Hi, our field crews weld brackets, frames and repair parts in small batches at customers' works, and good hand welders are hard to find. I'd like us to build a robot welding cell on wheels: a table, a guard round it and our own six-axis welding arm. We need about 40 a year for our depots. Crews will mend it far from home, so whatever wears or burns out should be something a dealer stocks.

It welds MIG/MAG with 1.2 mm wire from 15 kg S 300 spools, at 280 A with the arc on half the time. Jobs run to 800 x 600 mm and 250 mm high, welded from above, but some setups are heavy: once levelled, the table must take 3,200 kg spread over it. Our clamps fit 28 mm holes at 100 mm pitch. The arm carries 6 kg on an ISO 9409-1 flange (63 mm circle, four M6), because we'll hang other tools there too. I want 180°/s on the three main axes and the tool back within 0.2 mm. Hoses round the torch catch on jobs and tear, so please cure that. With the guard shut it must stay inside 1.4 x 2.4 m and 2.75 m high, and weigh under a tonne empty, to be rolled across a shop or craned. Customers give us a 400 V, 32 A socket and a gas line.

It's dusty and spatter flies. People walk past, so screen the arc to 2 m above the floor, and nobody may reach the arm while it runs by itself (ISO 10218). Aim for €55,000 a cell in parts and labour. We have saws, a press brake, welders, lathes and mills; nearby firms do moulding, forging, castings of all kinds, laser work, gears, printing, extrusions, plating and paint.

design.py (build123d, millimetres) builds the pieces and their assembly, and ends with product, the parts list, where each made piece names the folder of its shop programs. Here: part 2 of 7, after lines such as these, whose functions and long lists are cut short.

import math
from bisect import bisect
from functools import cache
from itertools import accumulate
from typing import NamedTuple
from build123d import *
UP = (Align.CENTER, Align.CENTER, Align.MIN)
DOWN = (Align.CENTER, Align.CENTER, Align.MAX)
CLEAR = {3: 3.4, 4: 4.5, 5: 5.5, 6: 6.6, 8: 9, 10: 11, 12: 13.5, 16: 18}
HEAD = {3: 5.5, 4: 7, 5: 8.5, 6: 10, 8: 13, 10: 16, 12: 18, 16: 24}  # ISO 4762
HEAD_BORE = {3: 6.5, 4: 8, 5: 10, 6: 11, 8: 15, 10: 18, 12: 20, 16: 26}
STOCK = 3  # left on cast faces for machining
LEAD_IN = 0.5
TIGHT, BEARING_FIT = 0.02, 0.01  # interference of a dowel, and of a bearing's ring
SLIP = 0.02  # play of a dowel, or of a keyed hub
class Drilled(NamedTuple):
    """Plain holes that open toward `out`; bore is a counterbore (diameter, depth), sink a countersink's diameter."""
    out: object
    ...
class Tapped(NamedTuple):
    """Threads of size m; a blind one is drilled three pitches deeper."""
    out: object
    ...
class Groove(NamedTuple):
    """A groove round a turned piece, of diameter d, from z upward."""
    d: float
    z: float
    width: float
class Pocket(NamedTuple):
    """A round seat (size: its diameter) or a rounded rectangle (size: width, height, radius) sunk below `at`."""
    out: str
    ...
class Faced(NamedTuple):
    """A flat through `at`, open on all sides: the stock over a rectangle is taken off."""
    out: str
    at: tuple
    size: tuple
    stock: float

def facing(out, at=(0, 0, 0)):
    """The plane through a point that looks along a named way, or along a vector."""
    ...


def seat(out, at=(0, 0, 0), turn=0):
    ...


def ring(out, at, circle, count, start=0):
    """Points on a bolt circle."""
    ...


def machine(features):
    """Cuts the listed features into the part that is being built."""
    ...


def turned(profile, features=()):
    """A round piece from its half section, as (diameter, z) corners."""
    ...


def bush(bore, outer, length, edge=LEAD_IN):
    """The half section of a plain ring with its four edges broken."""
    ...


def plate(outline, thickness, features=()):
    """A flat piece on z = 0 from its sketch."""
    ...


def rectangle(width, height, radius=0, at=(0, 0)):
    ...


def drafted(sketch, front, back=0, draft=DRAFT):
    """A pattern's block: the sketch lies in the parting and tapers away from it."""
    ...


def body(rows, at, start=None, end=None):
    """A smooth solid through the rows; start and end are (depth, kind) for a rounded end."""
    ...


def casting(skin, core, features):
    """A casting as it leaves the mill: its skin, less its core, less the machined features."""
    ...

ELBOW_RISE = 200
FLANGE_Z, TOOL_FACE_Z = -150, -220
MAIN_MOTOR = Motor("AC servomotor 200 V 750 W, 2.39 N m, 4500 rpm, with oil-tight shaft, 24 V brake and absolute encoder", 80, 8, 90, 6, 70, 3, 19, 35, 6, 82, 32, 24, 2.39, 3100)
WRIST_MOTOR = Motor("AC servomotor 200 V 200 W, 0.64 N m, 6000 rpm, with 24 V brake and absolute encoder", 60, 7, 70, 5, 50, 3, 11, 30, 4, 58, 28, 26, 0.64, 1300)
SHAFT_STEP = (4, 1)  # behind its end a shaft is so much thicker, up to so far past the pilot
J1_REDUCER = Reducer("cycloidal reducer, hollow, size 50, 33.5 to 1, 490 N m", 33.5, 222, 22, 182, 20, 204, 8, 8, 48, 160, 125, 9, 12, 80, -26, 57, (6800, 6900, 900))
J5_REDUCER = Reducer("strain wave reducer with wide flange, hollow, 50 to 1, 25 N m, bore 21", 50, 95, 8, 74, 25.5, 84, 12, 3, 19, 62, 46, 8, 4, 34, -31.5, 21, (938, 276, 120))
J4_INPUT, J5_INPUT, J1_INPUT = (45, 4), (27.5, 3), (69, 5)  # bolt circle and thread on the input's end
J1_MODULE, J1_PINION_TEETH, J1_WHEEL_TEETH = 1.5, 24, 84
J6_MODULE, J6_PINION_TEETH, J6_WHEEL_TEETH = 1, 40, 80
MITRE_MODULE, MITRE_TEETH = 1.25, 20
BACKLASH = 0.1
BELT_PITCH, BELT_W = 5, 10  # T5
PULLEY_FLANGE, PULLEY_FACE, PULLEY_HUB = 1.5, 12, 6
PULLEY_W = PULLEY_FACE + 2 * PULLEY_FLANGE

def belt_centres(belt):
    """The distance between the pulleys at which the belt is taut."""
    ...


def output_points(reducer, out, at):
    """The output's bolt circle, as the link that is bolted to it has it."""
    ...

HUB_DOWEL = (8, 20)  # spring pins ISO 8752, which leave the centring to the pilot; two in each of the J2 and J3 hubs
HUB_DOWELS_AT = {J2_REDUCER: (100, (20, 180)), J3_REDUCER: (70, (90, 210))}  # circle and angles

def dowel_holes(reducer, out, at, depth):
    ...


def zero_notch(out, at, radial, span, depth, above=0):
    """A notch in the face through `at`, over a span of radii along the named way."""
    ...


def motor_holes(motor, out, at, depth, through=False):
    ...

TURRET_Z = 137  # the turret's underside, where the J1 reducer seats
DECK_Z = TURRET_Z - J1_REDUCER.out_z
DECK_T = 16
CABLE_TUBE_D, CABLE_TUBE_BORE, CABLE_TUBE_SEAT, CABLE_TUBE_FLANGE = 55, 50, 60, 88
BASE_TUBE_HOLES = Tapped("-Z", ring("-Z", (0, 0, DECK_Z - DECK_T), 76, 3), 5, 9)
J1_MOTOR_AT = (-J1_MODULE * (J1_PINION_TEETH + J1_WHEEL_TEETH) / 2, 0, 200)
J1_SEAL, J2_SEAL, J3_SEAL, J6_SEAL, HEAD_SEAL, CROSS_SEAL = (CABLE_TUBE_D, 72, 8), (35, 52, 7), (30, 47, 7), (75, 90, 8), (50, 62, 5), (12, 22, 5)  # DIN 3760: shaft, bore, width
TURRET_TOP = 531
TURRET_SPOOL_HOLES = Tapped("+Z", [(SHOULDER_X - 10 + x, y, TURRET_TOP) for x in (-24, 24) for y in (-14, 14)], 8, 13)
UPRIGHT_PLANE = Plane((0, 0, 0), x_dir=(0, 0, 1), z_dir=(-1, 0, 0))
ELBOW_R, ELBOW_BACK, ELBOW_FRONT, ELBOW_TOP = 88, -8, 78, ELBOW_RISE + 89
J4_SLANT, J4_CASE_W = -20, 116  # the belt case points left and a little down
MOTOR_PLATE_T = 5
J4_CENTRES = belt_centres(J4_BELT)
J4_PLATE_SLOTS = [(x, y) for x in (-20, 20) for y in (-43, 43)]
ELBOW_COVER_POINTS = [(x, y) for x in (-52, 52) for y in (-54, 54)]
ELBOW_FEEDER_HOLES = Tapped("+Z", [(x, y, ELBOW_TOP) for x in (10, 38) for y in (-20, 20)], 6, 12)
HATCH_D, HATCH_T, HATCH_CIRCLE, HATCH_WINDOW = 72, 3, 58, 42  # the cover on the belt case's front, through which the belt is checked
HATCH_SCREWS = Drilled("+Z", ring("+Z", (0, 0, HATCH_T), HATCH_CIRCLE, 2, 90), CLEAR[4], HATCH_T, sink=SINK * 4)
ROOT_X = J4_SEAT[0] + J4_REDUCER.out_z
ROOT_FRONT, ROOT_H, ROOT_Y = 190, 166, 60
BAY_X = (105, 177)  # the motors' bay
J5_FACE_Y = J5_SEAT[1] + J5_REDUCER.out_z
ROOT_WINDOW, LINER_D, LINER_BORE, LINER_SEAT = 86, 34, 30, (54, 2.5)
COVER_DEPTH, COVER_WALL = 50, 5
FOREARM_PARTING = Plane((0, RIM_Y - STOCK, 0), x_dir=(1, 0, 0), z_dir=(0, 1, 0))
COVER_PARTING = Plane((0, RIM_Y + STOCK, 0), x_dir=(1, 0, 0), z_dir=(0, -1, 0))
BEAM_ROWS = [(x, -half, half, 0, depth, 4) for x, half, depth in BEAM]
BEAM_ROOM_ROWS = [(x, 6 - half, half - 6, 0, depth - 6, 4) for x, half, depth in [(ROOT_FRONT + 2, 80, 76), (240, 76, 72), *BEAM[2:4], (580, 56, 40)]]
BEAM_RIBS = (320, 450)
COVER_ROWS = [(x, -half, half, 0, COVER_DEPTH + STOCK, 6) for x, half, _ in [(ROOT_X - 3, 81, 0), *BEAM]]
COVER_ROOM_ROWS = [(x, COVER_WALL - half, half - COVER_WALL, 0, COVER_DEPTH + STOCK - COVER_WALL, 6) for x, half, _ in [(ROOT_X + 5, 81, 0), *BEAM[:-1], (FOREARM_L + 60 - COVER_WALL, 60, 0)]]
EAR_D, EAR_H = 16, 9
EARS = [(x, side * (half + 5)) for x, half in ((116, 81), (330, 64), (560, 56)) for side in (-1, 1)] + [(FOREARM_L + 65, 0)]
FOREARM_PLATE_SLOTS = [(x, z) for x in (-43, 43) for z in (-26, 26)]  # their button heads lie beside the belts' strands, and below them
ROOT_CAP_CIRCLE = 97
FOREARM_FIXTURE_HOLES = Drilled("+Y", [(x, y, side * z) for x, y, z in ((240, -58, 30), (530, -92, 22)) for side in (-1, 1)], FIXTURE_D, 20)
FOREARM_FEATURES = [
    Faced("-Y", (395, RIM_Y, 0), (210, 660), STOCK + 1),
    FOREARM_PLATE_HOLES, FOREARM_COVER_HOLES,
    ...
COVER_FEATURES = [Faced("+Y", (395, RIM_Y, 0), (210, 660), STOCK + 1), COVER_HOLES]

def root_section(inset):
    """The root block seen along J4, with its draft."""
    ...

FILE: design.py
def ears(parting, height):
    with Locations(*[parting.location * Pos(x, z) for x, z in EARS]):
        Cone(EAR_D / 2, EAR_D / 2 - 0.5, height + STOCK, align=UP)


def root_block():
    return drafted(FOREARM_PARTING * rectangle(ROOT_FRONT - ROOT_X + 13.5, ROOT_H + 1, 12, ((ROOT_FRONT + ROOT_X - 2) / 2, 0)), 200, draft=1.2)


@cache
def forearm_skin():
    with BuildPart() as forearm:
        extrude(root_section(0), amount=ROOT_FRONT + 20, dir=(1, 0, 0))
        add(root_block(), mode=Mode.INTERSECT)
        add(body(BEAM_ROWS, FOREARM_PARTING, end=(60, "z")))
        ears(FOREARM_PARTING, 14)
    return forearm.part


def root_window():
    """The core's arm that leaves the window over the J4 screws, and the seat of its cap."""
    with BuildPart() as window:
        with Locations(seat("+X", (ROOT_FRONT, 0, 0))):
            Cylinder(ROOT_WINDOW / 2, 20, align=DOWN)
            Cylinder(55, 8, align=UP)
        add(root_block(), mode=Mode.INTERSECT)
    return window.part


@cache
def forearm_core():
    with BuildPart() as core:
        add(body(BEAM_ROOM_ROWS, FOREARM_PARTING))
        with Locations(*[(x, 0, 0) for x in BEAM_RIBS]):
            Box(6, 400, 200, mode=Mode.SUBTRACT)
        extrude(Pos(BAY_X[0], 0, 0) * root_section(7), amount=BAY_X[1] - BAY_X[0], dir=(1, 0, 0))
        add(root_window())
        with BuildSketch(facing("+X", (BAY_X[1] - 1, -94, 0))):  # the bay opens into the beam
            RectangleRounded(44, 104, 20)
        extrude(amount=20)
    return core.part


def make_forearm():
    return casting(forearm_skin(), forearm_core(), [FOREARM_FIXTURE_HOLES, *FOREARM_FEATURES])


@cache
def belt_cover_skin():
    with BuildPart() as cover:
        add(body(COVER_ROWS, COVER_PARTING, end=(60, "z")))
        add(drafted(COVER_PARTING * rectangle(700, ROOT_H + 2, 12, (ROOT_X - 2 + 350, 0)), 60), mode=Mode.INTERSECT)
        ears(COVER_PARTING, EAR_H)
    return cover.part


@cache
def belt_cover_core():
    return body(COVER_ROOM_ROWS, COVER_PARTING, end=(60 - COVER_WALL, "z"))


def make_belt_cover():
    return casting(belt_cover_skin(), belt_cover_core(), COVER_FEATURES)


# ---------------------------------------------------------------- wrist, drawn on the wrist centre with the tool pointing down; all above its head, and its inside

J6_DRIVE_Y = -J6_MODULE * (J6_PINION_TEETH + J6_WHEEL_TEETH) / 2
MITRE_BORE, MITRE_FLAT, MITRE_BACK, MITRE_FRONT = 8, 3, 16, 9.25  # bore, and its flat from the axis; from the apex to the hub's two ends
MITRE_WASHER, STUB_L = (9, 0.8, 3.2), 6.5  # ISO 7093; the shafts end short of the gears' fronts
WRIST_INNER_Y, CHAMBER_D = -32, 58
CHAMBER_FLOOR = J6_DRIVE_Y - MITRE_BACK
CROSS_BEARING = (10, 19, 5)  # 6800
FLANGE_BEARING = (60, 90, 13)  # crossed rollers
GEARHEAD_D, GEARHEAD_TOP, GEARHEAD_SEAT, HEAD_TOP = 48, -32, -87, -92
GEARHEAD_PILOT, GEARHEAD_SHAFT, GEARHEAD_SHOULDER = 44, 12, -96
GEARHEAD_PLATE = (76, 56, 8)
HEAD_D, HEAD_BOTTOM, GEAR_ROOM_D, GEAR_ROOM_TOP = 108, -129.5, 85, -98
J6_WHEEL_Z, J6_WHEEL_W, J6_TEETH_W = -115, 13, 10  # the wheel's hub stands on the bearing
J6_TEETH_Z, FLANGE_BEARING_Z = J6_WHEEL_Z + J6_WHEEL_W - J6_TEETH_W, J6_WHEEL_Z - FLANGE_BEARING[2]
SPLIT_CIRCLE = 29  # the screws of the split pinion
CAP_WEB, CAP_CIRCLE = 6.5, 99  # the web over the seal's seat carries the lip that clamps the flange's bearing: half the bearing's width
CAP_T = J6_SEAL[2] + CAP_WEB
FLANGE_D, FLANGE_T, FLANGE_BORE, FLANGE_PILOT, FLANGE_CIRCLE, FLANGE_PIN = 80, 5, 40, 6, 63, (6, 12)  # ISO 9409-1-63-4-M6
WRIST_CAP_CIRCLE = 66
WRIST_ROWS = [(-94, -93, -29, -44, 44, 6), (-48, -93, -30, -39, 39, 5), (-8, -93, -29, -42, 42, 6), (42, -93, -29, -42, 42, 6)]
HEAD_SCREWS = [(x, J6_DRIVE_Y + y) for x in (-30, 30) for y in (-18, 14)]
WRIST_J5_HOLES = Drilled("+Y", output_points(J5_REDUCER, "+Y", (0, CHAMBER_FLOOR, 0)), CLEAR[4], 15, bore=(HEAD_BORE[4], 5))
WRIST_CAP_HOLES = Tapped("+Y", ring("+Y", (0, WRIST_INNER_Y, 0), WRIST_CAP_CIRCLE, 4, 45), 3, 8)
WRIST_HEAD_HOLES = Tapped("-Z", [(x, y, GEARHEAD_SEAT) for x, y in HEAD_SCREWS], 5, 13)
WRIST_FEATURES = [
    Pocket("-Y", (0, J5_FACE_Y - 2, -28), (150, 100, 12), 0, above=4),
    Pocket("-Y", (0, J5_FACE_Y - 2, 0), J5_REDUCER.out_d, 2, lead_in=LEAD_IN),
    Pocket("-Y", (0, J5_FACE_Y, 0), CROSS_SEAL[1], CROSS_SEAL[2], lead_in=LEAD_IN),  # its seal keeps the mitre gears' grease from the belts
    zero_notch("-Y", (0, J5_FACE_Y - 2, 0), "+X", (33, 48), 5),
    Pocket("+Y", (0, WRIST_INNER_Y, 0), 92, 0, above=4),
    Pocket("+Y", (0, WRIST_INNER_Y, 0), CHAMBER_D, WRIST_INNER_Y - CHAMBER_FLOOR, lead_in=LEAD_IN),
    Pocket("+Y", (0, CHAMBER_FLOOR, 0), CROSS_BEARING[1] + SLIP, CROSS_BEARING[2], lead_in=0.3),
    Drilled("+Y", [(0, CHAMBER_FLOOR - CROSS_BEARING[2], 0)], 16, 8),
    WRIST_J5_HOLES, WRIST_CAP_HOLES,
    Faced("-Z", (0, J6_DRIVE_Y, GEARHEAD_SEAT), (110, 80), 8),
    Pocket("-Z", (0, J6_DRIVE_Y, GEARHEAD_SEAT), GEARHEAD_D, GEARHEAD_TOP - GEARHEAD_SEAT + 1, lead_in=LEAD_IN),
    Pocket("-Z", (0, J6_DRIVE_Y, GEARHEAD_TOP + 1), 30, 9),
    WRIST_HEAD_HOLES,
]


@cache
def wrist_skin():
    with BuildPart() as wrist:
        add(body(WRIST_ROWS, UPRIGHT_PLANE, end=(42, "y")))
        with BuildSketch(Plane.XZ):  # draft on the foot
            Polygon((0, GEARHEAD_SEAT - 4), (60, GEARHEAD_SEAT - 2), (60, -110), (-60, -110), (-60, GEARHEAD_SEAT - 2), align=None)
        extrude(amount=120, mode=Mode.SUBTRACT)
    return wrist.part


def make_wrist_arm():
    with BuildPart() as wrist:
        add(wrist_skin())
        machine(WRIST_FEATURES)
    return wrist.part


HEAD_H = HEAD_TOP - HEAD_BOTTOM
HEAD_JOINT_HOLES = Drilled("-Z", [(x, y, 0) for x, y in HEAD_SCREWS], CLEAR[5], HEAD_H, bore=(9.5, 8.5))
HEAD_CAP_HOLES = Tapped("-Z", ring("-Z", (0, 0, 0), CAP_CIRCLE, 8, 22.5), 4, 12)
HEAD_GREASE_HOLE = Tapped("+Z", [(0, 37, HEAD_H)], 6, HEAD_TOP - GEAR_ROOM_TOP, through=True)
HEAD_PLUG_HOLE = Tapped("-Z", [(0, J6_DRIVE_Y - SPLIT_CIRCLE / 2, 0)], 8, J6_TEETH_Z - 1 - HEAD_BOTTOM, through=True)  # the grease's outlet, and the key's way to the split pinion
HEAD_FEATURES = [
    Pocket("+Z", (0, J6_DRIVE_Y, HEAD_H), GEARHEAD_PILOT, HEAD_TOP - J6_TEETH_Z + 1, lead_in=LEAD_IN),
    Pocket("+Z", (0, 0, HEAD_H), HEAD_SEAL[1], HEAD_SEAL[2], lead_in=LEAD_IN),
    Pocket("-Z", (0, 0, 0), FLANGE_BEARING[1], J6_WHEEL_Z - HEAD_BOTTOM, lead_in=LEAD_IN),
    Pocket("-Z", (0, 0, J6_WHEEL_Z - HEAD_BOTTOM), GEAR_ROOM_D, GEAR_ROOM_TOP - J6_WHEEL_Z),
    Pocket("-Z", (0, 0, GEAR_ROOM_TOP - HEAD_BOTTOM), HEAD_SEAL[0] + 6, 2),
    HEAD_JOINT_HOLES, HEAD_CAP_HOLES, HEAD_GREASE_HOLE, HEAD_PLUG_HOLE,
]


def head_outline():
    with BuildSketch() as outline:
        Circle(HEAD_D / 2)
        with Locations((0, J6_DRIVE_Y + 4)):
            RectangleRounded(GEARHEAD_PLATE[0] + 4, 68, 14)
        fillet([v for v in outline.vertices() if -45 < v.Y < -30], 25)
    return outline.sketch


def make_wrist_head():
    return plate(head_outline(), HEAD_H, HEAD_FEATURES)


WRIST_CAP_T = 3
WRIST_CAP = [(0, 0), (70, 0), (73, 1.5), (73, WRIST_CAP_T), (CHAMBER_D - 0.1, WRIST_CAP_T), (CHAMBER_D - 0.1, 5.5), (CHAMBER_D - 1.1, 6), (0, 6)]
WRIST_CAP_SCREWS = Drilled("-Z", ring("-Z", (0, 0, 0), WRIST_CAP_CIRCLE, 4, 45), CLEAR[3], WRIST_CAP_T)
WRIST_CAP_PORTS = Tapped("-Z", ring("-Z", (0, 0, 0), 40, 2, 90), 6, 6, through=True)  # the mitre gears' grease: inlet and outlet
BEARING_SHIM = (FLANGE_BEARING[1] - 0.2, 0.5, 82)  # chosen at assembly, so that the cap clamps the outer ring
CAP_TOP = CAP_T + FLANGE_BEARING_Z - HEAD_BOTTOM - BEARING_SHIM[1]
BEARING_CAP = [(J6_SEAL[1] + 1, 0), (HEAD_D - 1, 0), (HEAD_D, 0.5), (HEAD_D, CAP_T), (FLANGE_BEARING[1] - 0.04, CAP_T), (FLANGE_BEARING[1] - 0.04, CAP_TOP - 0.3), (FLANGE_BEARING[1] - 0.6, CAP_TOP), (BEARING_SHIM[2], CAP_TOP),
               (BEARING_SHIM[2], J6_SEAL[2]), (J6_SEAL[1], J6_SEAL[2]), (J6_SEAL[1], 0.5)]
BEARING_CAP_SCREWS = Drilled("-Z", ring("-Z", (0, 0, 0), CAP_CIRCLE, 8, 22.5), CLEAR[4], CAP_T)
BEARING_CAP_NOTCH = zero_notch("-Z", (0, 0, 0), "+X", (47, 59), 3)
FLANGE_SHOULDER, FLANGE_NECK = FLANGE_BEARING_Z - FLANGE_Z, GEAR_ROOM_TOP - 1 - FLANGE_Z
FLANGE_L, FLANGE_JOURNAL = HEAD_TOP + 1 - FLANGE_Z, FLANGE_BEARING[0] + BEARING_FIT
FLANGE = [(FLANGE_BORE + 1, 0), (FLANGE_D - 1, 0), (FLANGE_D, 0.5), (FLANGE_D, FLANGE_T), (J6_SEAL[0], FLANGE_T), (J6_SEAL[0], FLANGE_SHOULDER - 2.5), (J6_SEAL[0] - 2, FLANGE_SHOULDER - 1.5), (68, FLANGE_SHOULDER - 1.5),
          (68, FLANGE_SHOULDER), (FLANGE_JOURNAL, FLANGE_SHOULDER), (FLANGE_JOURNAL, FLANGE_NECK - 0.5), (FLANGE_BEARING[0] - 1, FLANGE_NECK), (HEAD_SEAL[0], FLANGE_NECK), (HEAD_SEAL[0], FLANGE_L - 1), (HEAD_SEAL[0] - 2, FLANGE_L),
          (FLANGE_BORE + 1, FLANGE_L), (FLANGE_BORE, FLANGE_L - 0.5), (FLANGE_BORE, 0.5)]
FLANGE_HOLES = Tapped("-Z", ring("-Z", (0, 0, 0), FLANGE_CIRCLE, 4, 45), 6, 9)
FLANGE_PIN_HOLE = Drilled("-Z", ring("-Z", (0, 0, 0), FLANGE_CIRCLE, 1), FLANGE_PIN[0] + SLIP, 7, reamed=True)
FLANGE_NOTCH = zero_notch("-Z", (0, 0, 0), "+X", (37, 47), FLANGE_T - 1)
FLANGE_GROOVE, SNAP_RING = Groove(58.7, J6_WHEEL_Z + J6_WHEEL_W - FLANGE_Z, 1.6), (63.3, 1.5, 58.7)
FLANGE_LINER_BORE, LINER_PRESS = 36, 0.08
FLANGE_LINER = [(FLANGE_LINER_BORE + 1, FLANGE_PILOT), (FLANGE_BORE - 1, FLANGE_PILOT), (FLANGE_BORE + LINER_PRESS, FLANGE_PILOT + 1), (FLANGE_BORE + LINER_PRESS, FLANGE_L), (HEAD_SEAL[0] - 3, FLANGE_L), (HEAD_SEAL[0] - 3, FLANGE_L + 3),
                (FLANGE_LINER_BORE + 5, FLANGE_L + 3), (FLANGE_LINER_BORE, FLANGE_L), (FLANGE_LINER_BORE, FLANGE_PILOT + 0.5)]  # keeps the torch cable off the steel
KEY_SIZE, KEYWAY_DEPTH = (3, 3, 12), 1.8  # DIN 6885
CROSS_COLLAR_D, CROSS_COLLAR, CROSS_JOURNAL = CROSS_SEAL[0], (27.5, 94.5), CROSS_BEARING[0] + BEARING_FIT  # lengths are from the pulley's end
CROSS_STUB = CROSS_COLLAR[1] + CROSS_BEARING[2]
CROSS_SHAFT_L = CROSS_STUB + STUB_L
CROSS_SHAFT = [(0, 0), (CROSS_JOURNAL - 1, 0), (CROSS_JOURNAL, 0.5), (CROSS_JOURNAL, CROSS_COLLAR[0]), (CROSS_COLLAR_D - 0.5, CROSS_COLLAR[0]), (CROSS_COLLAR_D, CROSS_COLLAR[0] + 1),
               (CROSS_COLLAR_D, CROSS_COLLAR[1]), (CROSS_JOURNAL, CROSS_COLLAR[1]), (CROSS_JOURNAL, CROSS_STUB), (MITRE_BORE - 0.03, CROSS_STUB), (MITRE_BORE - 0.03, CROSS_SHAFT_L - 0.3), (MITRE_BORE - 0.6, CROSS_SHAFT_L), (0, CROSS_SHAFT_L)]
CROSS_KEYWAY, FLANGE_KEYWAY = [Pocket("+X", (d / 2, 0, z), (KEY_SIZE[0], KEY_SIZE[2], KEY_SIZE[0] / 2 - 0.01), KEYWAY_DEPTH, above=0.1) for d, z in ((CROSS_BEARING[0], 9), (FLANGE_BEARING[0], J6_WHEEL_Z + J6_WHEEL_W / 2 - FLANGE_Z))]


def stub_features(z):
    """The flat and the thread of a shaft's end that carries a mitre gear from z upward."""
    return [Pocket("+X", (MITRE_BORE / 2, 0, z + 7), (16, 14, 3), MITRE_BORE / 2 - MITRE_FLAT + 0.02), Tapped("+Z", [(0, 0, z + STUB_L)], 3, 6)]


CROSS_FLAT, CROSS_THREAD = stub_features(CROSS_STUB)
LINER_X = 2  # its rear end
LINER_COLLAR, LINER_L, LINER_FIT = ROOT_X - LINER_X, BAY_X[0] - LINER_X, LINER_D + LINER_PRESS  # it is pressed into the forearm, and the J4 output shuts in its collar
LINER = [(LINER_BORE + 2, 0), (LINER_D - 0.2, 0), (LINER_D - 0.2, LINER_COLLAR), (LINER_SEAT[0] - 0.4, LINER_COLLAR), (LINER_SEAT[0] - 0.4, LINER_COLLAR + LINER_SEAT[1]), (LINER_FIT, LINER_COLLAR + LINER_SEAT[1]),
         (LINER_FIT, LINER_L - 1), (LINER_D - 1, LINER_L), (LINER_BORE + 2, LINER_L), (LINER_BORE, LINER_L - 1), (LINER_BORE, 1)]
ROOT_CAP_T = 5
ROOT_CAP = [(32, 0), (104, 0), (107, 1.5), (107, ROOT_CAP_T), (ROOT_WINDOW - 2, ROOT_CAP_T), (ROOT_WINDOW - 2, 8.5), (ROOT_WINDOW - 3, 9), (32, 9), (26, 6), (26, 3)]
ROOT_CAP_SCREWS = Drilled("-Z", ring("-Z", (0, 0, 0), ROOT_CAP_CIRCLE, 4, 45), CLEAR[4], ROOT_CAP_T)
CABLE_TUBE_T = 6
CABLE_TUBE_L = 200 - (DECK_Z - DECK_T - CABLE_TUBE_T)
CABLE_TUBE_STEP = CABLE_TUBE_T + DECK_T - 1
CABLE_TUBE = [(CABLE_TUBE_BORE + 1, 0), (CABLE_TUBE_FLANGE - 1, 0), (CABLE_TUBE_FLANGE, 0.5), (CABLE_TUBE_FLANGE, CABLE_TUBE_T), (CABLE_TUBE_SEAT - 0.04, CABLE_TUBE_T), (CABLE_TUBE_SEAT - 0.04, CABLE_TUBE_STEP - 1),
              (CABLE_TUBE_SEAT - 2, CABLE_TUBE_STEP), (CABLE_TUBE_D - 0.04, CABLE_TUBE_STEP), (CABLE_TUBE_D - 0.04, CABLE_TUBE_L - 3), (CABLE_TUBE_D - 2, CABLE_TUBE_L), (CABLE_TUBE_BORE + 1, CABLE_TUBE_L),
              (CABLE_TUBE_BORE, CABLE_TUBE_L - 0.5), (CABLE_TUBE_BORE, 0.5)]
CABLE_TUBE_GROOVE = Groove(CABLE_TUBE_SEAT - 3.2, CABLE_TUBE_T + 7, 2.5)  # for the O-ring in the deck
TUBE_LINER_BORE = 46
TUBE_LINER = [(TUBE_LINER_BORE + 2, 0), (CABLE_TUBE_BORE - 1, 0), (CABLE_TUBE_BORE + LINER_PRESS, 1), (CABLE_TUBE_BORE + LINER_PRESS, CABLE_TUBE_L), (CABLE_TUBE_D - 1, CABLE_TUBE_L), (CABLE_TUBE_D - 1, CABLE_TUBE_L + 3),
              (TUBE_LINER_BORE + 5, CABLE_TUBE_L + 3), (TUBE_LINER_BORE, CABLE_TUBE_L), (TUBE_LINER_BORE, 2)]  # keeps the cables off the steel
CABLE_TUBE_SCREWS = Drilled("-Z", [(x, y, 0) for x, y, _ in BASE_TUBE_HOLES.points], CLEAR[5], CABLE_TUBE_T)


def make_wrist_cap():
    return turned(WRIST_CAP, [WRIST_CAP_SCREWS, WRIST_CAP_PORTS])


def make_bearing_cap():
    return turned(BEARING_CAP, [BEARING_CAP_SCREWS, BEARING_CAP_NOTCH])


def make_tool_flange():
    return turned(FLANGE, [FLANGE_GROOVE, FLANGE_HOLES, FLANGE_PIN_HOLE, FLANGE_NOTCH, FLANGE_KEYWAY])


def make_flange_liner():
    return turned(FLANGE_LINER)


def make_cross_shaft():
    return turned(CROSS_SHAFT, [CROSS_KEYWAY, CROSS_FLAT, CROSS_THREAD])


def make_cable_liner():
    return turned(LINER)


BORE_CABLES = [(5.5, 0, 17), (-7, -6.7, 7.8), (-7, 6.7, 7.8), (-11.5, 0, 3.8)]  # y, z and hole: the torch cable turns freely, the J5, J6 and sensor leads are gripped


def make_lead_grommet():
    """It plugs the liner's front end, and keeps J4's twist from the motors' plugs; its slits are left out"""
    plug = [(0, -14), (LINER_BORE - 1, -14), (LINER_BORE + 0.8, -12), (LINER_BORE + 0.8, 0), (LINER_D + 2, 0), (LINER_D + 2, 2), (0, 2)]
    return turned(plug, [Drilled("+Z", [(y, z, 2)], d, 16) for y, z, d in BORE_CABLES])


def make_root_cap():
    return turned(ROOT_CAP, [ROOT_CAP_SCREWS])


def make_cable_tube():
    return turned(CABLE_TUBE, [CABLE_TUBE_GROOVE, CABLE_TUBE_SCREWS])


def make_tube_liner():
    return turned(TUBE_LINER)


# ---------------------------------------------------------------- gears

class Gear(NamedTuple):
    module: float
    teeth: int
    blank: list  # half section of the turned blank
    features: tuple = ()
    keyway: tuple = ()  # width, and depth from the axis

    @property
    def tip(self):
        return self.module * (self.teeth + 2)


def half_tooth(module, teeth, radius, backlash=BACKLASH):
    """The angle from a 20 degree involute tooth's middle to its flank, at that radius."""
    involute = lambda a: math.tan(a) - a
    pitch = module * teeth / 2
    base = pitch * math.cos(math.radians(20))
    return (math.pi * module / 2 - backlash) / (2 * pitch) + involute(math.radians(20)) - involute(math.acos(min(base / radius, 1)))

def make_gear(gear):
    """A tooth lies on the x axis."""
    pitch = gear.module * gear.teeth / 2
    root, foot, tip = pitch - 1.25 * gear.module, pitch - 0.92 * gear.module, pitch + gear.module
    gap = lambda r: math.pi / gear.teeth - half_tooth(gear.module, gear.teeth, r)
    spot = lambda r, a: (r * math.cos(a), r * math.sin(a))
    floor = max(gap(foot) - 0.3 * gear.module / root, 0.08 * gear.module / root)
    with BuildSketch() as space:
        with BuildLine():
            for side in (-1, 1):
                ThreePointArc(*[spot(r, side * gap(r)) for r in (foot, pitch, tip + 0.2)])
                Line(spot(foot, side * gap(foot)), spot(root, side * floor))
            Line(spot(root, -floor), spot(root, floor))
            Line(spot(tip + 0.2, -gap(tip + 0.2)), spot(tip + 0.2, gap(tip + 0.2)))
        make_face()
    cutter = Solid.extrude(space.face().moved(Pos(0, 0, -5)), (0, 0, 40))
    with BuildPart() as wheel:
        add(turned(gear.blank, gear.features))
        with PolarLocations(0, gear.teeth, 180 / gear.teeth):
            add(cutter, mode=Mode.SUBTRACT)
        if gear.keyway:
            Box(gear.keyway[1], gear.keyway[0], 80, align=(Align.MIN, Align.CENTER, Align.CENTER), mode=Mode.SUBTRACT)
    return wheel.part


J1_WHEEL_Z, J1_WHEEL_W = TURRET_Z - J1_REDUCER.input_z - 2, 14
J1_WHEEL_TIP = J1_MODULE * (J1_WHEEL_TEETH + 2)
J1_WHEEL_SCREWS = Drilled("+Z", ring("+Z", (0, 0, J1_WHEEL_W), J1_INPUT[0], 6), CLEAR[5], J1_WHEEL_W - 2, bore=(HEAD_BORE[5], 5.5))
J1_WHEEL = Gear(J1_MODULE, J1_WHEEL_TEETH, [(J1_REDUCER.input_d + 1, 0), (J1_WHEEL_TIP, 0), (J1_WHEEL_TIP, J1_WHEEL_W), (J1_REDUCER.bore, J1_WHEEL_W), (J1_REDUCER.bore, 2), (J1_REDUCER.input_d + 0.02, 2), (J1_REDUCER.input_d + 0.02, 0.5)], (J1_WHEEL_SCREWS,))


def keyway(shaft, key):
    return key, shaft / 2 + 0.45 * key + 0.1


J1_END_WASHER, J6_END_WASHER, END_GAP = (22, 2, 6.6), (15, 1, 5.3), 0.5  # ISO 7094 and ISO 7093
J1_PINION_BORE, J6_PINION_BORE = MAIN_MOTOR.shaft + SLIP, GEARHEAD_SHAFT + SLIP
J1_PINION_TIP, J1_PINION_W, J1_PINION_L = J1_MODULE * (J1_PINION_TEETH + 2), J1_WHEEL_W + 2, J1_MOTOR_AT[2] - MAIN_MOTOR.pilot_h - SHAFT_STEP[1] - J1_WHEEL_Z
J1_RECESS = J1_MOTOR_AT[2] - MAIN_MOTOR.shaft_l - J1_WHEEL_Z - END_GAP
J1_PINION = Gear(J1_MODULE, J1_PINION_TEETH, [(J1_END_WASHER[0] + 1, 0), (J1_PINION_TIP, 0), (J1_PINION_TIP, J1_PINION_W), (31, J1_PINION_W), (31, J1_PINION_L - 0.5), (30, J1_PINION_L), (J1_PINION_BORE + 1, J1_PINION_L),
                                              (J1_PINION_BORE, J1_PINION_L - 0.5), (J1_PINION_BORE, J1_RECESS), (J1_END_WASHER[0] + 1, J1_RECESS)], keyway=keyway(MAIN_MOTOR.shaft, MAIN_MOTOR.key))
# The J6 pinion is split: its ring is turned on the pilot until both halves touch the wheel's flanks, and then screwed tight, which takes the backlash out.
J6_PINION_TIP, J6_HALF, J6_PINION_L, J6_PILOT, J6_RECESS = J6_MODULE * (J6_PINION_TEETH + 2), J6_TEETH_W / 2, GEARHEAD_SHOULDER - J6_TEETH_Z, 20, 4
J6_SPREAD = math.degrees(0.9 * BACKLASH / (J6_MODULE * J6_PINION_TEETH / 2))  # each half's turn
J6_PINION_THREADS = Tapped("+Z", ring("+Z", (0, 0, J6_TEETH_W), SPLIT_CIRCLE, 4, 45), 3, J6_HALF, through=True)
J6_RING_SCREWS = Drilled("-Z", ring("-Z", (0, 0, 0), SPLIT_CIRCLE, 4, 45), CLEAR[3], J6_HALF, bore=(HEAD_BORE[3], 3))
J6_PINION = Gear(J6_MODULE, J6_PINION_TEETH, [(J6_END_WASHER[0] + 0.5, 0), (J6_PILOT - 0.6, 0), (J6_PILOT - 0.03, 0.3), (J6_PILOT - 0.03, J6_HALF), (J6_PINION_TIP, J6_HALF), (J6_PINION_TIP, J6_TEETH_W), (22, J6_TEETH_W), (22, J6_PINION_L),
                                              (J6_PINION_BORE + 1, J6_PINION_L), (J6_PINION_BORE, J6_PINION_L - 0.5), (J6_PINION_BORE, J6_RECESS), (J6_END_WASHER[0] + 0.5, J6_RECESS)], (J6_PINION_THREADS,), keyway(GEARHEAD_SHAFT, 4))
J6_RING = Gear(J6_MODULE, J6_PINION_TEETH, [(J6_PILOT, 0), (J6_PINION_TIP, 0), (J6_PINION_TIP, J6_HALF), (J6_PILOT + 1, J6_HALF), (J6_PILOT, J6_HALF - 0.5)], (J6_RING_SCREWS,))
J6_WHEEL_BORE, J6_WHEEL_TIP, J6_WHEEL_HUB = FLANGE_JOURNAL - 0.04, J6_MODULE * (J6_WHEEL_TEETH + 2), J6_WHEEL_W - J6_TEETH_W  # keyed, and shrunk on at 120 C
J6_WHEEL = Gear(J6_MODULE, J6_WHEEL_TEETH, [(J6_WHEEL_BORE + 1, 0), (68, 0), (68, J6_WHEEL_HUB), (J6_WHEEL_TIP, J6_WHEEL_HUB), (J6_WHEEL_TIP, J6_WHEEL_W), (J6_WHEEL_BORE + 1, J6_WHEEL_W), (J6_WHEEL_BORE, J6_WHEEL_W - 0.5), (J6_WHEEL_BORE, 0.5)],
                keyway=keyway(FLANGE_BEARING[0], KEY_SIZE[0]))


def make_j1_wheel():
    return make_gear(J1_WHEEL)


def make_j1_pinion():
    return make_gear(J1_PINION)


def make_j6_wheel():
    return make_gear(J6_WHEEL)


def make_j6_pinion():
    return make_gear(J6_PINION)


def make_j6_pinion_ring():
    return make_gear(J6_RING)


@cache
def make_mitre_gear():
    """A ground zerol mitre gear with a D bore; the cones' apex is the origin and the hub points down. The teeth's curve is left out"""
    m, radius = MITRE_MODULE, MITRE_MODULE * MITRE_TEETH / 2
    cone, toe = radius * 2 ** 0.5, 0.7
    flank = [((cone + h) * half_tooth(m, MITRE_TEETH * 2 ** 0.5, cone + h, 0.2), h) for h in (-1.7 * m, -0.6 * m, 0.2 * m, 0.95 * m)]
    heel = [Vector(radius + h * 0.5 ** 0.5, t, h * 0.5 ** 0.5 - radius) for t, h in flank + [(-t, h) for t, h in flank[::-1]]]
    tooth = Solid.make_loft([Wire.make_polygon([p * f for p in heel]) for f in (1, toe)], ruled=True)
    root = Vector(radius - 1.25 * m * 0.5 ** 0.5, -radius - 1.25 * m * 0.5 ** 0.5)
    front, back = root * (toe - 0.02), root * 1.02
    with BuildPart() as gear:
        add(turned([(0, -MITRE_FRONT), (2 * front.X, -MITRE_FRONT), (2 * back.X, back.Y), (2 * back.X - 2, back.Y - 1), (12.6, back.Y - 1), (12.6, -MITRE_BACK), (0, -MITRE_BACK)]))
        with BuildSketch():
            Circle(MITRE_BORE / 2)
            with Locations((MITRE_FLAT, 0)):
                Rectangle(MITRE_BORE, MITRE_BORE, align=(Align.MIN, Align.CENTER), mode=Mode.SUBTRACT)
        extrude(amount=-MITRE_BACK, mode=Mode.SUBTRACT)
        with PolarLocations(0, MITRE_TEETH):
            add(tooth)
    return gear.part


# ---------------------------------------------------------------- bought drive parts

def motor_block(motor, z, length, relief):
    """A length of the motor's square frame, with its corners relieved for the screws."""
    with BuildSketch(Plane.XY.offset(z)) as frame:
        RectangleRounded(motor.flange, motor.flange, motor.flange / 12)
        if relief:
            with PolarLocations(motor.circle / 2 - HEAD[motor.screw] / 2 - 0.6, 4, 45):
                RectangleRounded(motor.flange, 1.4 * HEAD[motor.screw] + 6, 3, align=(Align.MIN, Align.CENTER), mode=Mode.SUBTRACT)
    extrude(frame.sketch, amount=-length)


def motor_socket(motor):
    """Where the motor's lead plugs in, and the way that the socket looks; the wrist motors have an angled one on their backs."""
    back = -motor.stator_l - motor.brake_l - motor.encoder_l
    return ((0, 2, back - 13), (0, 1, 0)) if motor is WRIST_MOTOR else ((motor.flange / 2 + 8, 0, back + motor.encoder_l / 2), (1, 0, 0))


@cache
def make_motor_stator(motor):
    with BuildPart() as stator:
        motor_block(motor, 0, motor.flange_t, False)
        motor_block(motor, -motor.flange_t, motor.stator_l - motor.flange_t, True)
        Cylinder(motor.pilot / 2 - 0.01, motor.pilot_h, align=UP)
        with PolarLocations(motor.circle / 2, 4, 45):
            Cylinder(CLEAR[motor.screw] / 2, motor.flange_t, align=DOWN, mode=Mode.SUBTRACT)
        with Locations((0, 0, -motor.flange_t - 8)):
            Cylinder(motor.flange / 4 + 0.5, motor.stator_l, align=DOWN, mode=Mode.SUBTRACT)
        Cylinder((motor.shaft + SHAFT_STEP[0]) / 2 + 0.05, 3 * motor.stator_l, mode=Mode.SUBTRACT)
    return stator.part


@cache
def make_motor_brake(motor):
    with BuildPart() as brake:
        motor_block(motor, -motor.stator_l, motor.brake_l, True)
        with Locations((0, 0, -motor.stator_l)):
            Cylinder(motor.flange / 3 + 0.5, 7, align=DOWN, mode=Mode.SUBTRACT)
            Cylinder(motor.shaft / 2 + 0.05, motor.brake_l, align=DOWN, mode=Mode.SUBTRACT)
    return brake.part


@cache
def make_motor_encoder(motor):
    front = -motor.stator_l - motor.brake_l
    at, way = motor_socket(motor)
    with BuildPart() as encoder:
        with Locations((0, 0, front)):
            Cylinder(0.37 * motor.flange, motor.encoder_l, align=DOWN)
        fillet(encoder.faces().sort_by(Axis.Z)[0].edges(), 3)
        with Locations(seat(way, at)):
            Box(18, 18, 18 if motor is WRIST_MOTOR else 0.15 * motor.flange + 12, align=DOWN)
        if motor is WRIST_MOTOR:
            with Locations((0, at[1] - 9, front - motor.encoder_l + 1)):
                Box(14, 14, 6, align=DOWN)
        with Locations((0, 0, front)):
            Cylinder(0.37 * motor.flange - 6, motor.encoder_l - 8, align=DOWN, mode=Mode.SUBTRACT)
    return encoder.part


@cache
def make_motor_rotor(motor):
    back = -motor.stator_l - motor.brake_l - 10
    with BuildPart() as rotor:
        with Locations((0, 0, back)):
            Cylinder(motor.shaft / 2, motor.shaft_l - back, align=UP)
        chamfer(rotor.faces().sort_by(Axis.Z)[-1].edges(), LEAD_IN)
        with Locations((0, 0, motor.pilot_h + SHAFT_STEP[1])):
            Cylinder((motor.shaft + SHAFT_STEP[0]) / 2, motor.pilot_h + motor.flange_t + 12, align=DOWN)
        with Locations((0, 0, back)):  # the encoder's disc
            Cylinder(0.37 * motor.flange - 8, 2, align=UP)
        with Locations((0, 0, -motor.stator_l - 6)):  # the brake's disc
            Cylinder(motor.flange / 3, 4, align=UP)
        with Locations((0, 0, -motor.flange_t - 9)):  # the magnets
            Cylinder(motor.flange / 4, motor.stator_l - motor.flange_t - 12, align=DOWN)
        with BuildSketch(facing("+X", (0, 0, 0.62 * motor.shaft_l))):  # the key
            SlotOverall(0.64 * motor.shaft_l, motor.key - 0.02, rotation=90)
        extrude(amount=motor.shaft / 2 + 0.4 * motor.key)
        if motor is not WRIST_MOTOR:
            machine([shaft_thread(motor)])
    return rotor.part


def shaft_thread(motor):
    return Tapped("+Z", [(0, 0, motor.shaft_l)], 6, 16)


def output_threads(reducer):
    return Tapped("+Z", output_points(reducer, "+Z", (0, 0, reducer.out_z)), reducer.out_screw, 1.5 * reducer.out_screw + 1, through=True)


def input_threads(reducer, pattern):
    return Tapped("-Z", ring("-Z", (0, 0, reducer.input_z), pattern[0], 6), pattern[1], 1.5 * pattern[1] + 1, through=True)


def flange_holes(reducer):
    return Drilled("+Z", ring("+Z", (0, 0, reducer.flange_t), reducer.circle, reducer.count, 180 / reducer.count), CLEAR[reducer.screw], reducer.flange_t)


O_RING_CORD, O_RING_GROOVE = 2, (2.8, 1.6)
J1_FACE_RING, SMALL_RING, TUBE_RING = 64, 44, CABLE_TUBE_SEAT - 4  # bores of the O-rings in the carriers' faces, and on the cable tube


def make_cycloidal_case(reducer):
    """The case, with its ring of pins, the outer rings of the main bearings and the O-ring's groove."""
    r, bore = reducer, reducer.out_d + 0.6
    wide, deep = O_RING_GROOVE
    return turned([(bore, -r.pilot_l), (r.pilot - 2, -r.pilot_l), (r.pilot - 0.02, 1 - r.pilot_l), (r.pilot - 0.02, deep), (r.pilot + 2 * wide, deep), (r.pilot + 2 * wide, 0), (r.outer, 0), (r.outer, r.flange_t - 1), (r.outer - 2, r.flange_t),
                   (r.pilot - 1, r.flange_t), (r.pilot - 1, r.out_z - 5), (r.pilot - 3, r.out_z - 4), (bore, r.out_z - 4), (bore, 17.3), (bore + 7, 17.3), (bore + 7, 0.7), (bore, 0.7)], [flange_holes(r)])


def carrier_dowels(reducer):
    return dowel_holes(reducer, "+Z", (0, 0, reducer.out_z), HUB_DOWEL[1] / 2)


def make_cycloidal_carrier(reducer):
    """The carrier, with the rims of its two lobed discs and the O-ring's groove."""
    r, bore = reducer, reducer.input_d + 1
    d, seal, (wide, deep) = r.out_d - 0.02, J1_FACE_RING if r is J1_REDUCER else SMALL_RING, O_RING_GROOVE
    return turned([(bore, 2 - r.pilot_l), (d, 2 - r.pilot_l), (d, 1), (d + 7, 1), (d + 7, 8.5), (d, 8.5), (d, 9.5), (d + 7, 9.5), (d + 7, 17), (d, 17), (d, r.out_z - 0.5), (d - 1, r.out_z),
                   (seal + 2 * wide, r.out_z), (seal + 2 * wide, r.out_z - deep), (seal, r.out_z - deep), (seal, r.out_z),
                   *([(r.bore, r.out_z), (r.bore, 21), (bore, 21), (bore, 16.1), (bore + 5.1, 16.1), (bore + 5.1, 9.9), (bore, 9.9)] if r is J1_REDUCER else [(bore, r.out_z)])],
                  [output_threads(r), *([carrier_dowels(r)] if r in HUB_DOWELS_AT else [])])


def make_centre_gear():
    r = J1_REDUCER
    return turned([(r.bore, r.input_z), (r.input_d - 1, r.input_z), (r.input_d, r.input_z + 0.5), (r.input_d, 10), (r.input_d + 6, 10), (r.input_d + 6, 16), (r.input_d, 16), (r.input_d, 20), (r.bore, 20)], [input_threads(r, J1_INPUT)])


INPUT_WEB = 12


def make_input_gear(reducer, motor, shaft_end):
    """The reducer's input gear, keyed to the motor's shaft, which ends at shaft_end."""
    wide, deep = keyway(motor.shaft, motor.key)
    with BuildPart() as gear:
        add(turned([(motor.shaft + 1, reducer.input_z), (reducer.input_d - 2, reducer.input_z), (reducer.input_d, reducer.input_z + 1.5), (reducer.input_d, shaft_end + INPUT_WEB), (CLEAR[6], shaft_end + INPUT_WEB), (CLEAR[6], shaft_end),
                    (motor.shaft + 0.02, shaft_end), (motor.shaft + 0.02, reducer.input_z + 0.5)]))
        with Locations((0, 0, shaft_end)):
            Box(deep, wide, 80, align=(Align.MIN, Align.CENTER, Align.MAX), mode=Mode.SUBTRACT)
    return gear.part


def make_wave_housing(reducer, shaft):
    r = reducer
    return turned([(shaft + 0.9, -r.pilot_l), (r.pilot - 1.6, -r.pilot_l), (r.pilot - 0.02, 0.8 - r.pilot_l), (r.pilot - 0.02, 0), (r.outer, 0), (r.outer, r.flange_t), (r.pilot, r.flange_t), (r.pilot, r.out_z - 3.8), (r.pilot - 1.6, r.out_z - 3),
                   (r.out_d + 0.9, r.out_z - 3), (r.out_d + 0.9, 2), (shaft + 0.9, 2)], [flange_holes(r)])


def make_wave_output(reducer, shaft):
    r = reducer
    return turned([(shaft + 0.9, 2.3), (r.out_d - 0.02, 2.3), (r.out_d - 0.02, r.out_z - 0.5), (r.out_d - 1, r.out_z), (shaft + 0.9, r.out_z)], [output_threads(r)])


def make_wave_input(reducer, shaft, pattern):
    r = reducer
    return turned([(r.bore, r.input_z), (r.input_d, r.input_z), (r.input_d, -r.pilot_l - 0.4), (shaft, -r.pilot_l - 0.4), (shaft, r.out_z - 1), (r.bore, r.out_z - 1)], [input_threads(r, pattern)])


J4_SHAFT, J5_SHAFT = 44, 26  # the hollow shafts, where they pass the outputs


def make_gearhead_case():
    """Drawn on its axis, at the heights that it has in the wrist."""
    with BuildPart() as case:
        with BuildSketch(Plane.XY.offset(HEAD_TOP)):
            with Locations((0, -1)):
                RectangleRounded(*GEARHEAD_PLATE)
            with Locations(*[(x, y - J6_DRIVE_Y) for x, y in HEAD_SCREWS]):
                Circle(CLEAR[5] / 2, mode=Mode.SUBTRACT)
        extrude(amount=GEARHEAD_SEAT - HEAD_TOP)
        with Locations((0, 0, HEAD_TOP)):
            Cylinder(GEARHEAD_D / 2 - 0.01, GEARHEAD_TOP - HEAD_TOP, align=UP)
            Cylinder(GEARHEAD_PILOT / 2 - 0.01, 2.5, align=DOWN)
        add(turned([(0, GEARHEAD_TOP), (8.2, GEARHEAD_TOP), (8.2, -47.8), (34.4, -47.8), (34.4, -82.2), (GEARHEAD_SHAFT + SHAFT_STEP[0] + 0.2, -82.2), (GEARHEAD_SHAFT + SHAFT_STEP[0] + 0.2, -100), (0, -100)]), mode=Mode.SUBTRACT)
    return case.part


def make_gearhead_input():
    end = STUB_L - MITRE_BACK
    return turned([(0, end), (MITRE_BORE - 0.03, end), (MITRE_BORE - 0.03, -MITRE_BACK), (10, -MITRE_BACK), (10, -20), (8, -20), (8, -48), (31, -48), (31, -56), (0, -56)], stub_features(-MITRE_BACK))


GEARHEAD_END = J6_TEETH_Z + J6_RECESS + END_GAP
GEARHEAD_THREAD = Tapped("-Z", [(0, 0, GEARHEAD_END)], 5, 11)


def make_gearhead_output():
    step = GEARHEAD_SHAFT + SHAFT_STEP[0]
    with BuildPart() as output:
        add(turned([(31.6, -48), (34, -48), (34, -82), (step, -82), (step, GEARHEAD_SHOULDER), (GEARHEAD_SHAFT, GEARHEAD_SHOULDER), (GEARHEAD_SHAFT, GEARHEAD_END + 0.3), (GEARHEAD_SHAFT - 0.6, GEARHEAD_END), (0, GEARHEAD_END), (0, -78), (31.6, -78)]))
        with BuildSketch(facing("+X", (0, 0, (GEARHEAD_END + GEARHEAD_SHOULDER) / 2))):
            SlotOverall(10, 3.98, rotation=90)
        extrude(amount=GEARHEAD_SHAFT / 2 + 1.6)
        machine([GEARHEAD_THREAD])
    return output.part


def toothed_rim(teeth, z):
    """A T5 pulley's teeth between two flanges, from z upward; a groove lies on the x axis."""
    tip = teeth * BELT_PITCH / math.tau - 0.42
    with BuildSketch(Plane.XY.offset(z + PULLEY_FLANGE)) as rim:
        Circle(tip)
        with PolarLocations(tip, teeth):
            Polygon((0.3, 1.7), (-1.95, 0.9), (-1.95, -0.9), (0.3, -1.7), align=None, mode=Mode.SUBTRACT)
    extrude(rim.sketch, amount=PULLEY_FACE)
    with Locations((0, 0, z), (0, 0, z + PULLEY_FLANGE + PULLEY_FACE)):
        Cylinder(tip + 2.5, PULLEY_FLANGE, align=UP)


PULLEY_HUB_D = 23


def pulley_thread(bore):
    return Tapped("+Y", [(0, PULLEY_HUB_D / 2, PULLEY_HUB / 2)], 4, (PULLEY_HUB_D - bore) / 2 + 1, through=True)


@cache
def make_pulley(teeth, bore, key):
    wide, deep = keyway(bore, key)
    with BuildPart() as pulley:
        Cylinder(PULLEY_HUB_D / 2, PULLEY_HUB, align=UP)
        toothed_rim(teeth, PULLEY_HUB)
        Cylinder(bore / 2 + 0.01, 60, mode=Mode.SUBTRACT)
        Box(deep, wide, 60, align=(Align.MIN, Align.CENTER, Align.CENTER), mode=Mode.SUBTRACT)
        machine([pulley_thread(bore)])
    return pulley.part


def wheel_screws(pattern):
    return Drilled("+Z", ring("+Z", (0, 0, PULLEY_W), pattern[0], 6), CLEAR[pattern[1]], PULLEY_W, bore=(HEAD[pattern[1]] + 0.5, 7))


def make_hollow_pulley(teeth, reducer, pattern, bearing=None):
    """A pulley bored to sit on a hollow reducer's input, whose end lies on z = 0. A bearing's outer ring turns with it under the J6 belt's pull, and is bonded in, so that it keeps its play;
    the seat is deeper than the ring, so that the shaft's shoulder sets its place."""
    with BuildPart() as pulley:
        toothed_rim(teeth, 0)
        Cylinder(reducer.input_d / 2 + 3, 2, align=DOWN)
        Cylinder(reducer.input_d / 2 + 0.01, 2, align=DOWN, mode=Mode.SUBTRACT)
        Cylinder(bearing[1] / 2 - 1.5 if bearing else reducer.bore / 2, 60, mode=Mode.SUBTRACT)
        machine([wheel_screws(pattern), *([Pocket("+Z", (0, 0, PULLEY_W), bearing[1] + SLIP, bearing[2] + 0.5)] if bearing else [])])
    return pulley.part


def make_belt(belt):
    """An endless T5 belt: the driven pulley turns about z, the motor's about a point on the x axis."""
    r1, r2, centres = belt[0] * BELT_PITCH / math.tau, belt[1] * BELT_PITCH / math.tau, belt_centres(belt)
    a = math.asin((r1 - r2) / centres)
    run = centres * math.cos(a)

    def spot(s, h):  # s along the upper half, from behind the driven pulley; h outside the pitch line
        s, side = (s, 1) if s <= belt[2] * BELT_PITCH / 2 else (belt[2] * BELT_PITCH - s, -1)
        wrap = r1 * (math.pi / 2 + a)
        if s < wrap:
            return -(r1 + h) * math.cos(s / r1), side * (r1 + h) * math.sin(s / r1)
        if s < wrap + run:
            return (r1 + h) * math.sin(a) + (s - wrap) * math.cos(a), side * ((r1 + h) * math.cos(a) - (s - wrap) * math.sin(a))
        t = math.pi / 2 - a - (s - wrap - run) / r2
        return centres + (r2 + h) * math.cos(t), side * (r2 + h) * math.sin(t)

    top = [(x + (r + 0.5) * math.sin(a), (r + 0.5) * math.cos(a)) for x, r in ((0, r1), (centres, r2))]
    with BuildPart() as loop:
        with BuildSketch(Plane.XY.offset(-BELT_W / 2)):
            with BuildLine():
                Line(*top)
                ThreePointArc(top[1], (centres + r2 + 0.5, 0), (top[1][0], -top[1][1]))
                Line(*[(x, -y) for x, y in top])
                ThreePointArc(top[0], (-r1 - 0.5, 0), (top[0][0], -top[0][1]))
            make_face()
            Polygon(*[spot(k * BELT_PITCH + u, h) for k in range(belt[2]) for u, h in ((-1.32, -0.4), (-0.88, -1.6), (0.88, -1.6), (1.32, -0.4))][::-1], align=None, mode=Mode.SUBTRACT)
        extrude(amount=BELT_W, dir=(0, 0, 1))
    return loop.part


@cache
def make_inner_ring(size):
    return turned(bush(size[0], size[0] + 0.32 * (size[1] - size[0]), size[2], 0.3))


@cache
def make_outer_ring(size):
    """The outer ring with its balls and seals."""
    bore, outer, width = size
    inner, lip = bore + 0.32 * (outer - bore) + 0.1, outer - 0.3 * (outer - bore)
    return turned([(inner, 0.3), (lip, 0.3), (lip, 0), (outer - 0.6, 0), (outer, 0.3), (outer, width - 0.3), (outer - 0.6, width), (lip, width), (lip, width - 0.3), (inner, width - 0.3)])


def make_shaft_seal(size):
    """DIN 3760 A; its lip looks up."""
    shaft, outer, w = size
    return turned([(outer - 1, 0), (outer, 0.7), (outer, w), (outer - 4, w), (outer - 4, 0.28 * w), (shaft + 4, 0.28 * w), (shaft + 4.4, 0.9 * w), (shaft + 3, 0.95 * w), (shaft - 0.06, 0.72 * w), (shaft + 2.8, 0.28 * w), (shaft + 3, 0)])


def make_sealing_cap(size):
    """A rubber-covered steel cap for a bore; its rim stands on z = 0."""
    d, width, _ = size
    return turned([(d - 5, 0), (d - 1.5, 0), (d, 1), (d, width - 0.5), (d - 1, width), (0, width), (0, width - 2), (d - 5, width - 2)])


@cache
def make_o_ring(bore):
    with BuildPart() as o_ring:
        Torus(bore / 2 + O_RING_CORD / 2, O_RING_CORD / 2)
    return o_ring.part


@cache
def make_key():
    with BuildPart() as key:
        with BuildSketch():
            SlotOverall(KEY_SIZE[2] - 0.2, KEY_SIZE[0], rotation=90)
        extrude(amount=KEY_SIZE[1])
    return key.part


@cache
def make_grease_nipple():
    with BuildPart() as nipple:
        add(turned([(0, -5.5), (6, -5.5), (6, 3.5), (4.9, 4.9), (4.9, 6.3), (6.5, 7.3), (6.5, 8.4), (3.2, 11), (0, 11)]))
        with BuildSketch():
            RegularPolygon(3.5, 6, major_radius=False)
        extrude(amount=3)
    return nipple.part


# ---------------------------------------------------------------- plates and brackets of the arm

MOTOR_PLATE_HOLES = motor_holes(WRIST_MOTOR, "+Z", (0, 0, MOTOR_PLATE_T), MOTOR_PLATE_T, through=True)


def motor_plate_outline(size, slots):
    """The slots run along x, and let the motor tension its belt."""
    with BuildSketch() as outline:
        RectangleRounded(*size, 4)
        Circle(WRIST_MOTOR.pilot / 2 + 0.2, mode=Mode.SUBTRACT)
        with Locations(*slots):
            SlotOverall(10.6, 4.6, mode=Mode.SUBTRACT)
    return outline.sketch


def j4_plate_outline():
    return motor_plate_outline((72, 102), J4_PLATE_SLOTS)


def wrist_plate_outline():
    return motor_plate_outline((102, 64), FOREARM_PLATE_SLOTS)


def make_j4_motor_plate():
    return plate(j4_plate_outline(), MOTOR_PLATE_T, [MOTOR_PLATE_HOLES])


@cache
def make_wrist_motor_plate():
    return plate(wrist_plate_outline(), MOTOR_PLATE_T, [MOTOR_PLATE_HOLES])


ELBOW_COVER_T, GROMMET_HOLE, GROMMET_BORE = 2, 38, 30


def elbow_cover_outline():
    with BuildSketch() as outline:
        Circle(ELBOW_R - 2)
        Rectangle(J4_CENTRES - 38, J4_CASE_W - 6, align=(Align.MIN, Align.CENTER))
        Circle(GROMMET_HOLE / 2, mode=Mode.SUBTRACT)
        with Locations(*ELBOW_COVER_POINTS):
            Circle(CLEAR[4] / 2, mode=Mode.SUBTRACT)
    return outline.sketch


def make_elbow_cover():
    return plate(elbow_cover_outline(), ELBOW_COVER_T)


def hatch_outline():
    with BuildSketch() as outline:
        Circle(HATCH_D / 2)
    return outline.sketch


def make_hatch_cover():
    return plate(hatch_outline(), HATCH_T, [HATCH_SCREWS])


@cache
def make_grommet(bore, hole, sheet):
    """It sits in a sheet that lies on z = 0."""
    return turned([(bore + 2, -3), (hole + 6, -3), (hole + 8, 0), (hole, 0), (hole, sheet), (hole + 8, sheet), (hole + 6, sheet + 3), (bore + 2, sheet + 3), (bore, sheet), (bore, 0)])


class Angle(NamedTuple):
    """Sheet with one bend: the foot lies on z = 0 from x = -back, and the leg hangs (or rises, if drop < 0) with its outer face at x = reach."""
    thickness: float
    width: float
    back: float
    reach: float
    drop: float
    foot_holes: list  # x, y, diameter
    leg_holes: list  # y, z, diameter
    corner: float = 8
    tail: tuple = ()  # x, y: the foot runs on to there as a slanted arm

    @property
    def radius(self):
        return 1.5 * self.thickness


def tail_outline(angle):
    with BuildSketch() as outline:
        SlotCenterPoint(Vector(angle.tail) / 2, angle.tail, angle.width - 4)
    return outline.sketch


def make_angle(angle):
    t, r = angle.thickness, angle.radius
    outer, inner = (t, 0) if angle.drop > 0 else (0, t)
    with BuildPart() as bracket:
        with BuildSketch(Plane.XZ) as side:
            Polygon((-angle.back, outer), (angle.reach, outer), (angle.reach, -angle.drop), (angle.reach - t, -angle.drop), (angle.reach - t, inner), (-angle.back, inner), align=None)
            fillet([v for v in side.vertices() if abs(v.X - angle.reach) + abs(v.Y - outer) < 0.01], r + t)
            fillet([v for v in side.vertices() if abs(v.X - angle.reach + t) + abs(v.Y - inner) < 0.01], r)
        extrude(amount=angle.width / 2, both=True)
        tips = [e for e in bracket.edges() if abs(e.length - t) < 0.01 and (e.center().X < 0.01 - angle.back or abs(e.center().Z + angle.drop) < 0.01)]
        fillet(tips, angle.corner)
        if angle.tail:
            extrude(tail_outline(angle), amount=t, dir=(0, 0, 1))
        machine([*[Drilled("+Z", [(x, y, t)], d, t) for x, y, d in angle.foot_holes], *[Drilled("+X", [(angle.reach, y, z)], d, t) for y, z, d in angle.leg_holes]])
    return bracket.part


SPOOL_X, SPOOL_Y, SPOOL_Z = 45, 208, 468  # the spool's inner flange
SPOOL_D, SPOOL_W, SPOOL_BORE, SPOOL_COLLAR = 300, 100, 52, 8  # EN ISO 544, S 300
SPOOL_BRACKET_X = 102
SPOOL_BRACKET = Angle(6, 176, 28, SPOOL_Y - SPOOL_COLLAR, TURRET_TOP - SPOOL_Z + 42, [(y, SPOOL_BRACKET_X - x, CLEAR[8]) for x, y, _ in TURRET_SPOOL_HOLES.points], [(SPOOL_BRACKET_X - SPOOL_X, SPOOL_Z - TURRET_TOP, CLEAR[12])], 14)
FEEDER_X, FEEDER_SIZE = -72, (124, 100, 122)
FEEDER_SCREWS = [(y, z) for y in (-34, 34) for z in (-40, 40)]
FEEDER_BRACKET = Angle(4, FEEDER_SIZE[1], 50, -FEEDER_X, ELBOW_TOP - ELBOW_RISE + 56, [(-x, y, CLEAR[6]) for x, y, _ in ELBOW_FEEDER_HOLES.points],
                       [(0, ELBOW_RISE - ELBOW_TOP, 30), *[(y, z + ELBOW_RISE - ELBOW_TOP, CLEAR[6]) for y, z in FEEDER_SCREWS]])
LARGE_GLAND, GLAND, SMALL_GLAND = (24, 40, 46, 36), (21, 32, 36, 32), (9, 16, 20, 23)  # bore, thread, across flats, height
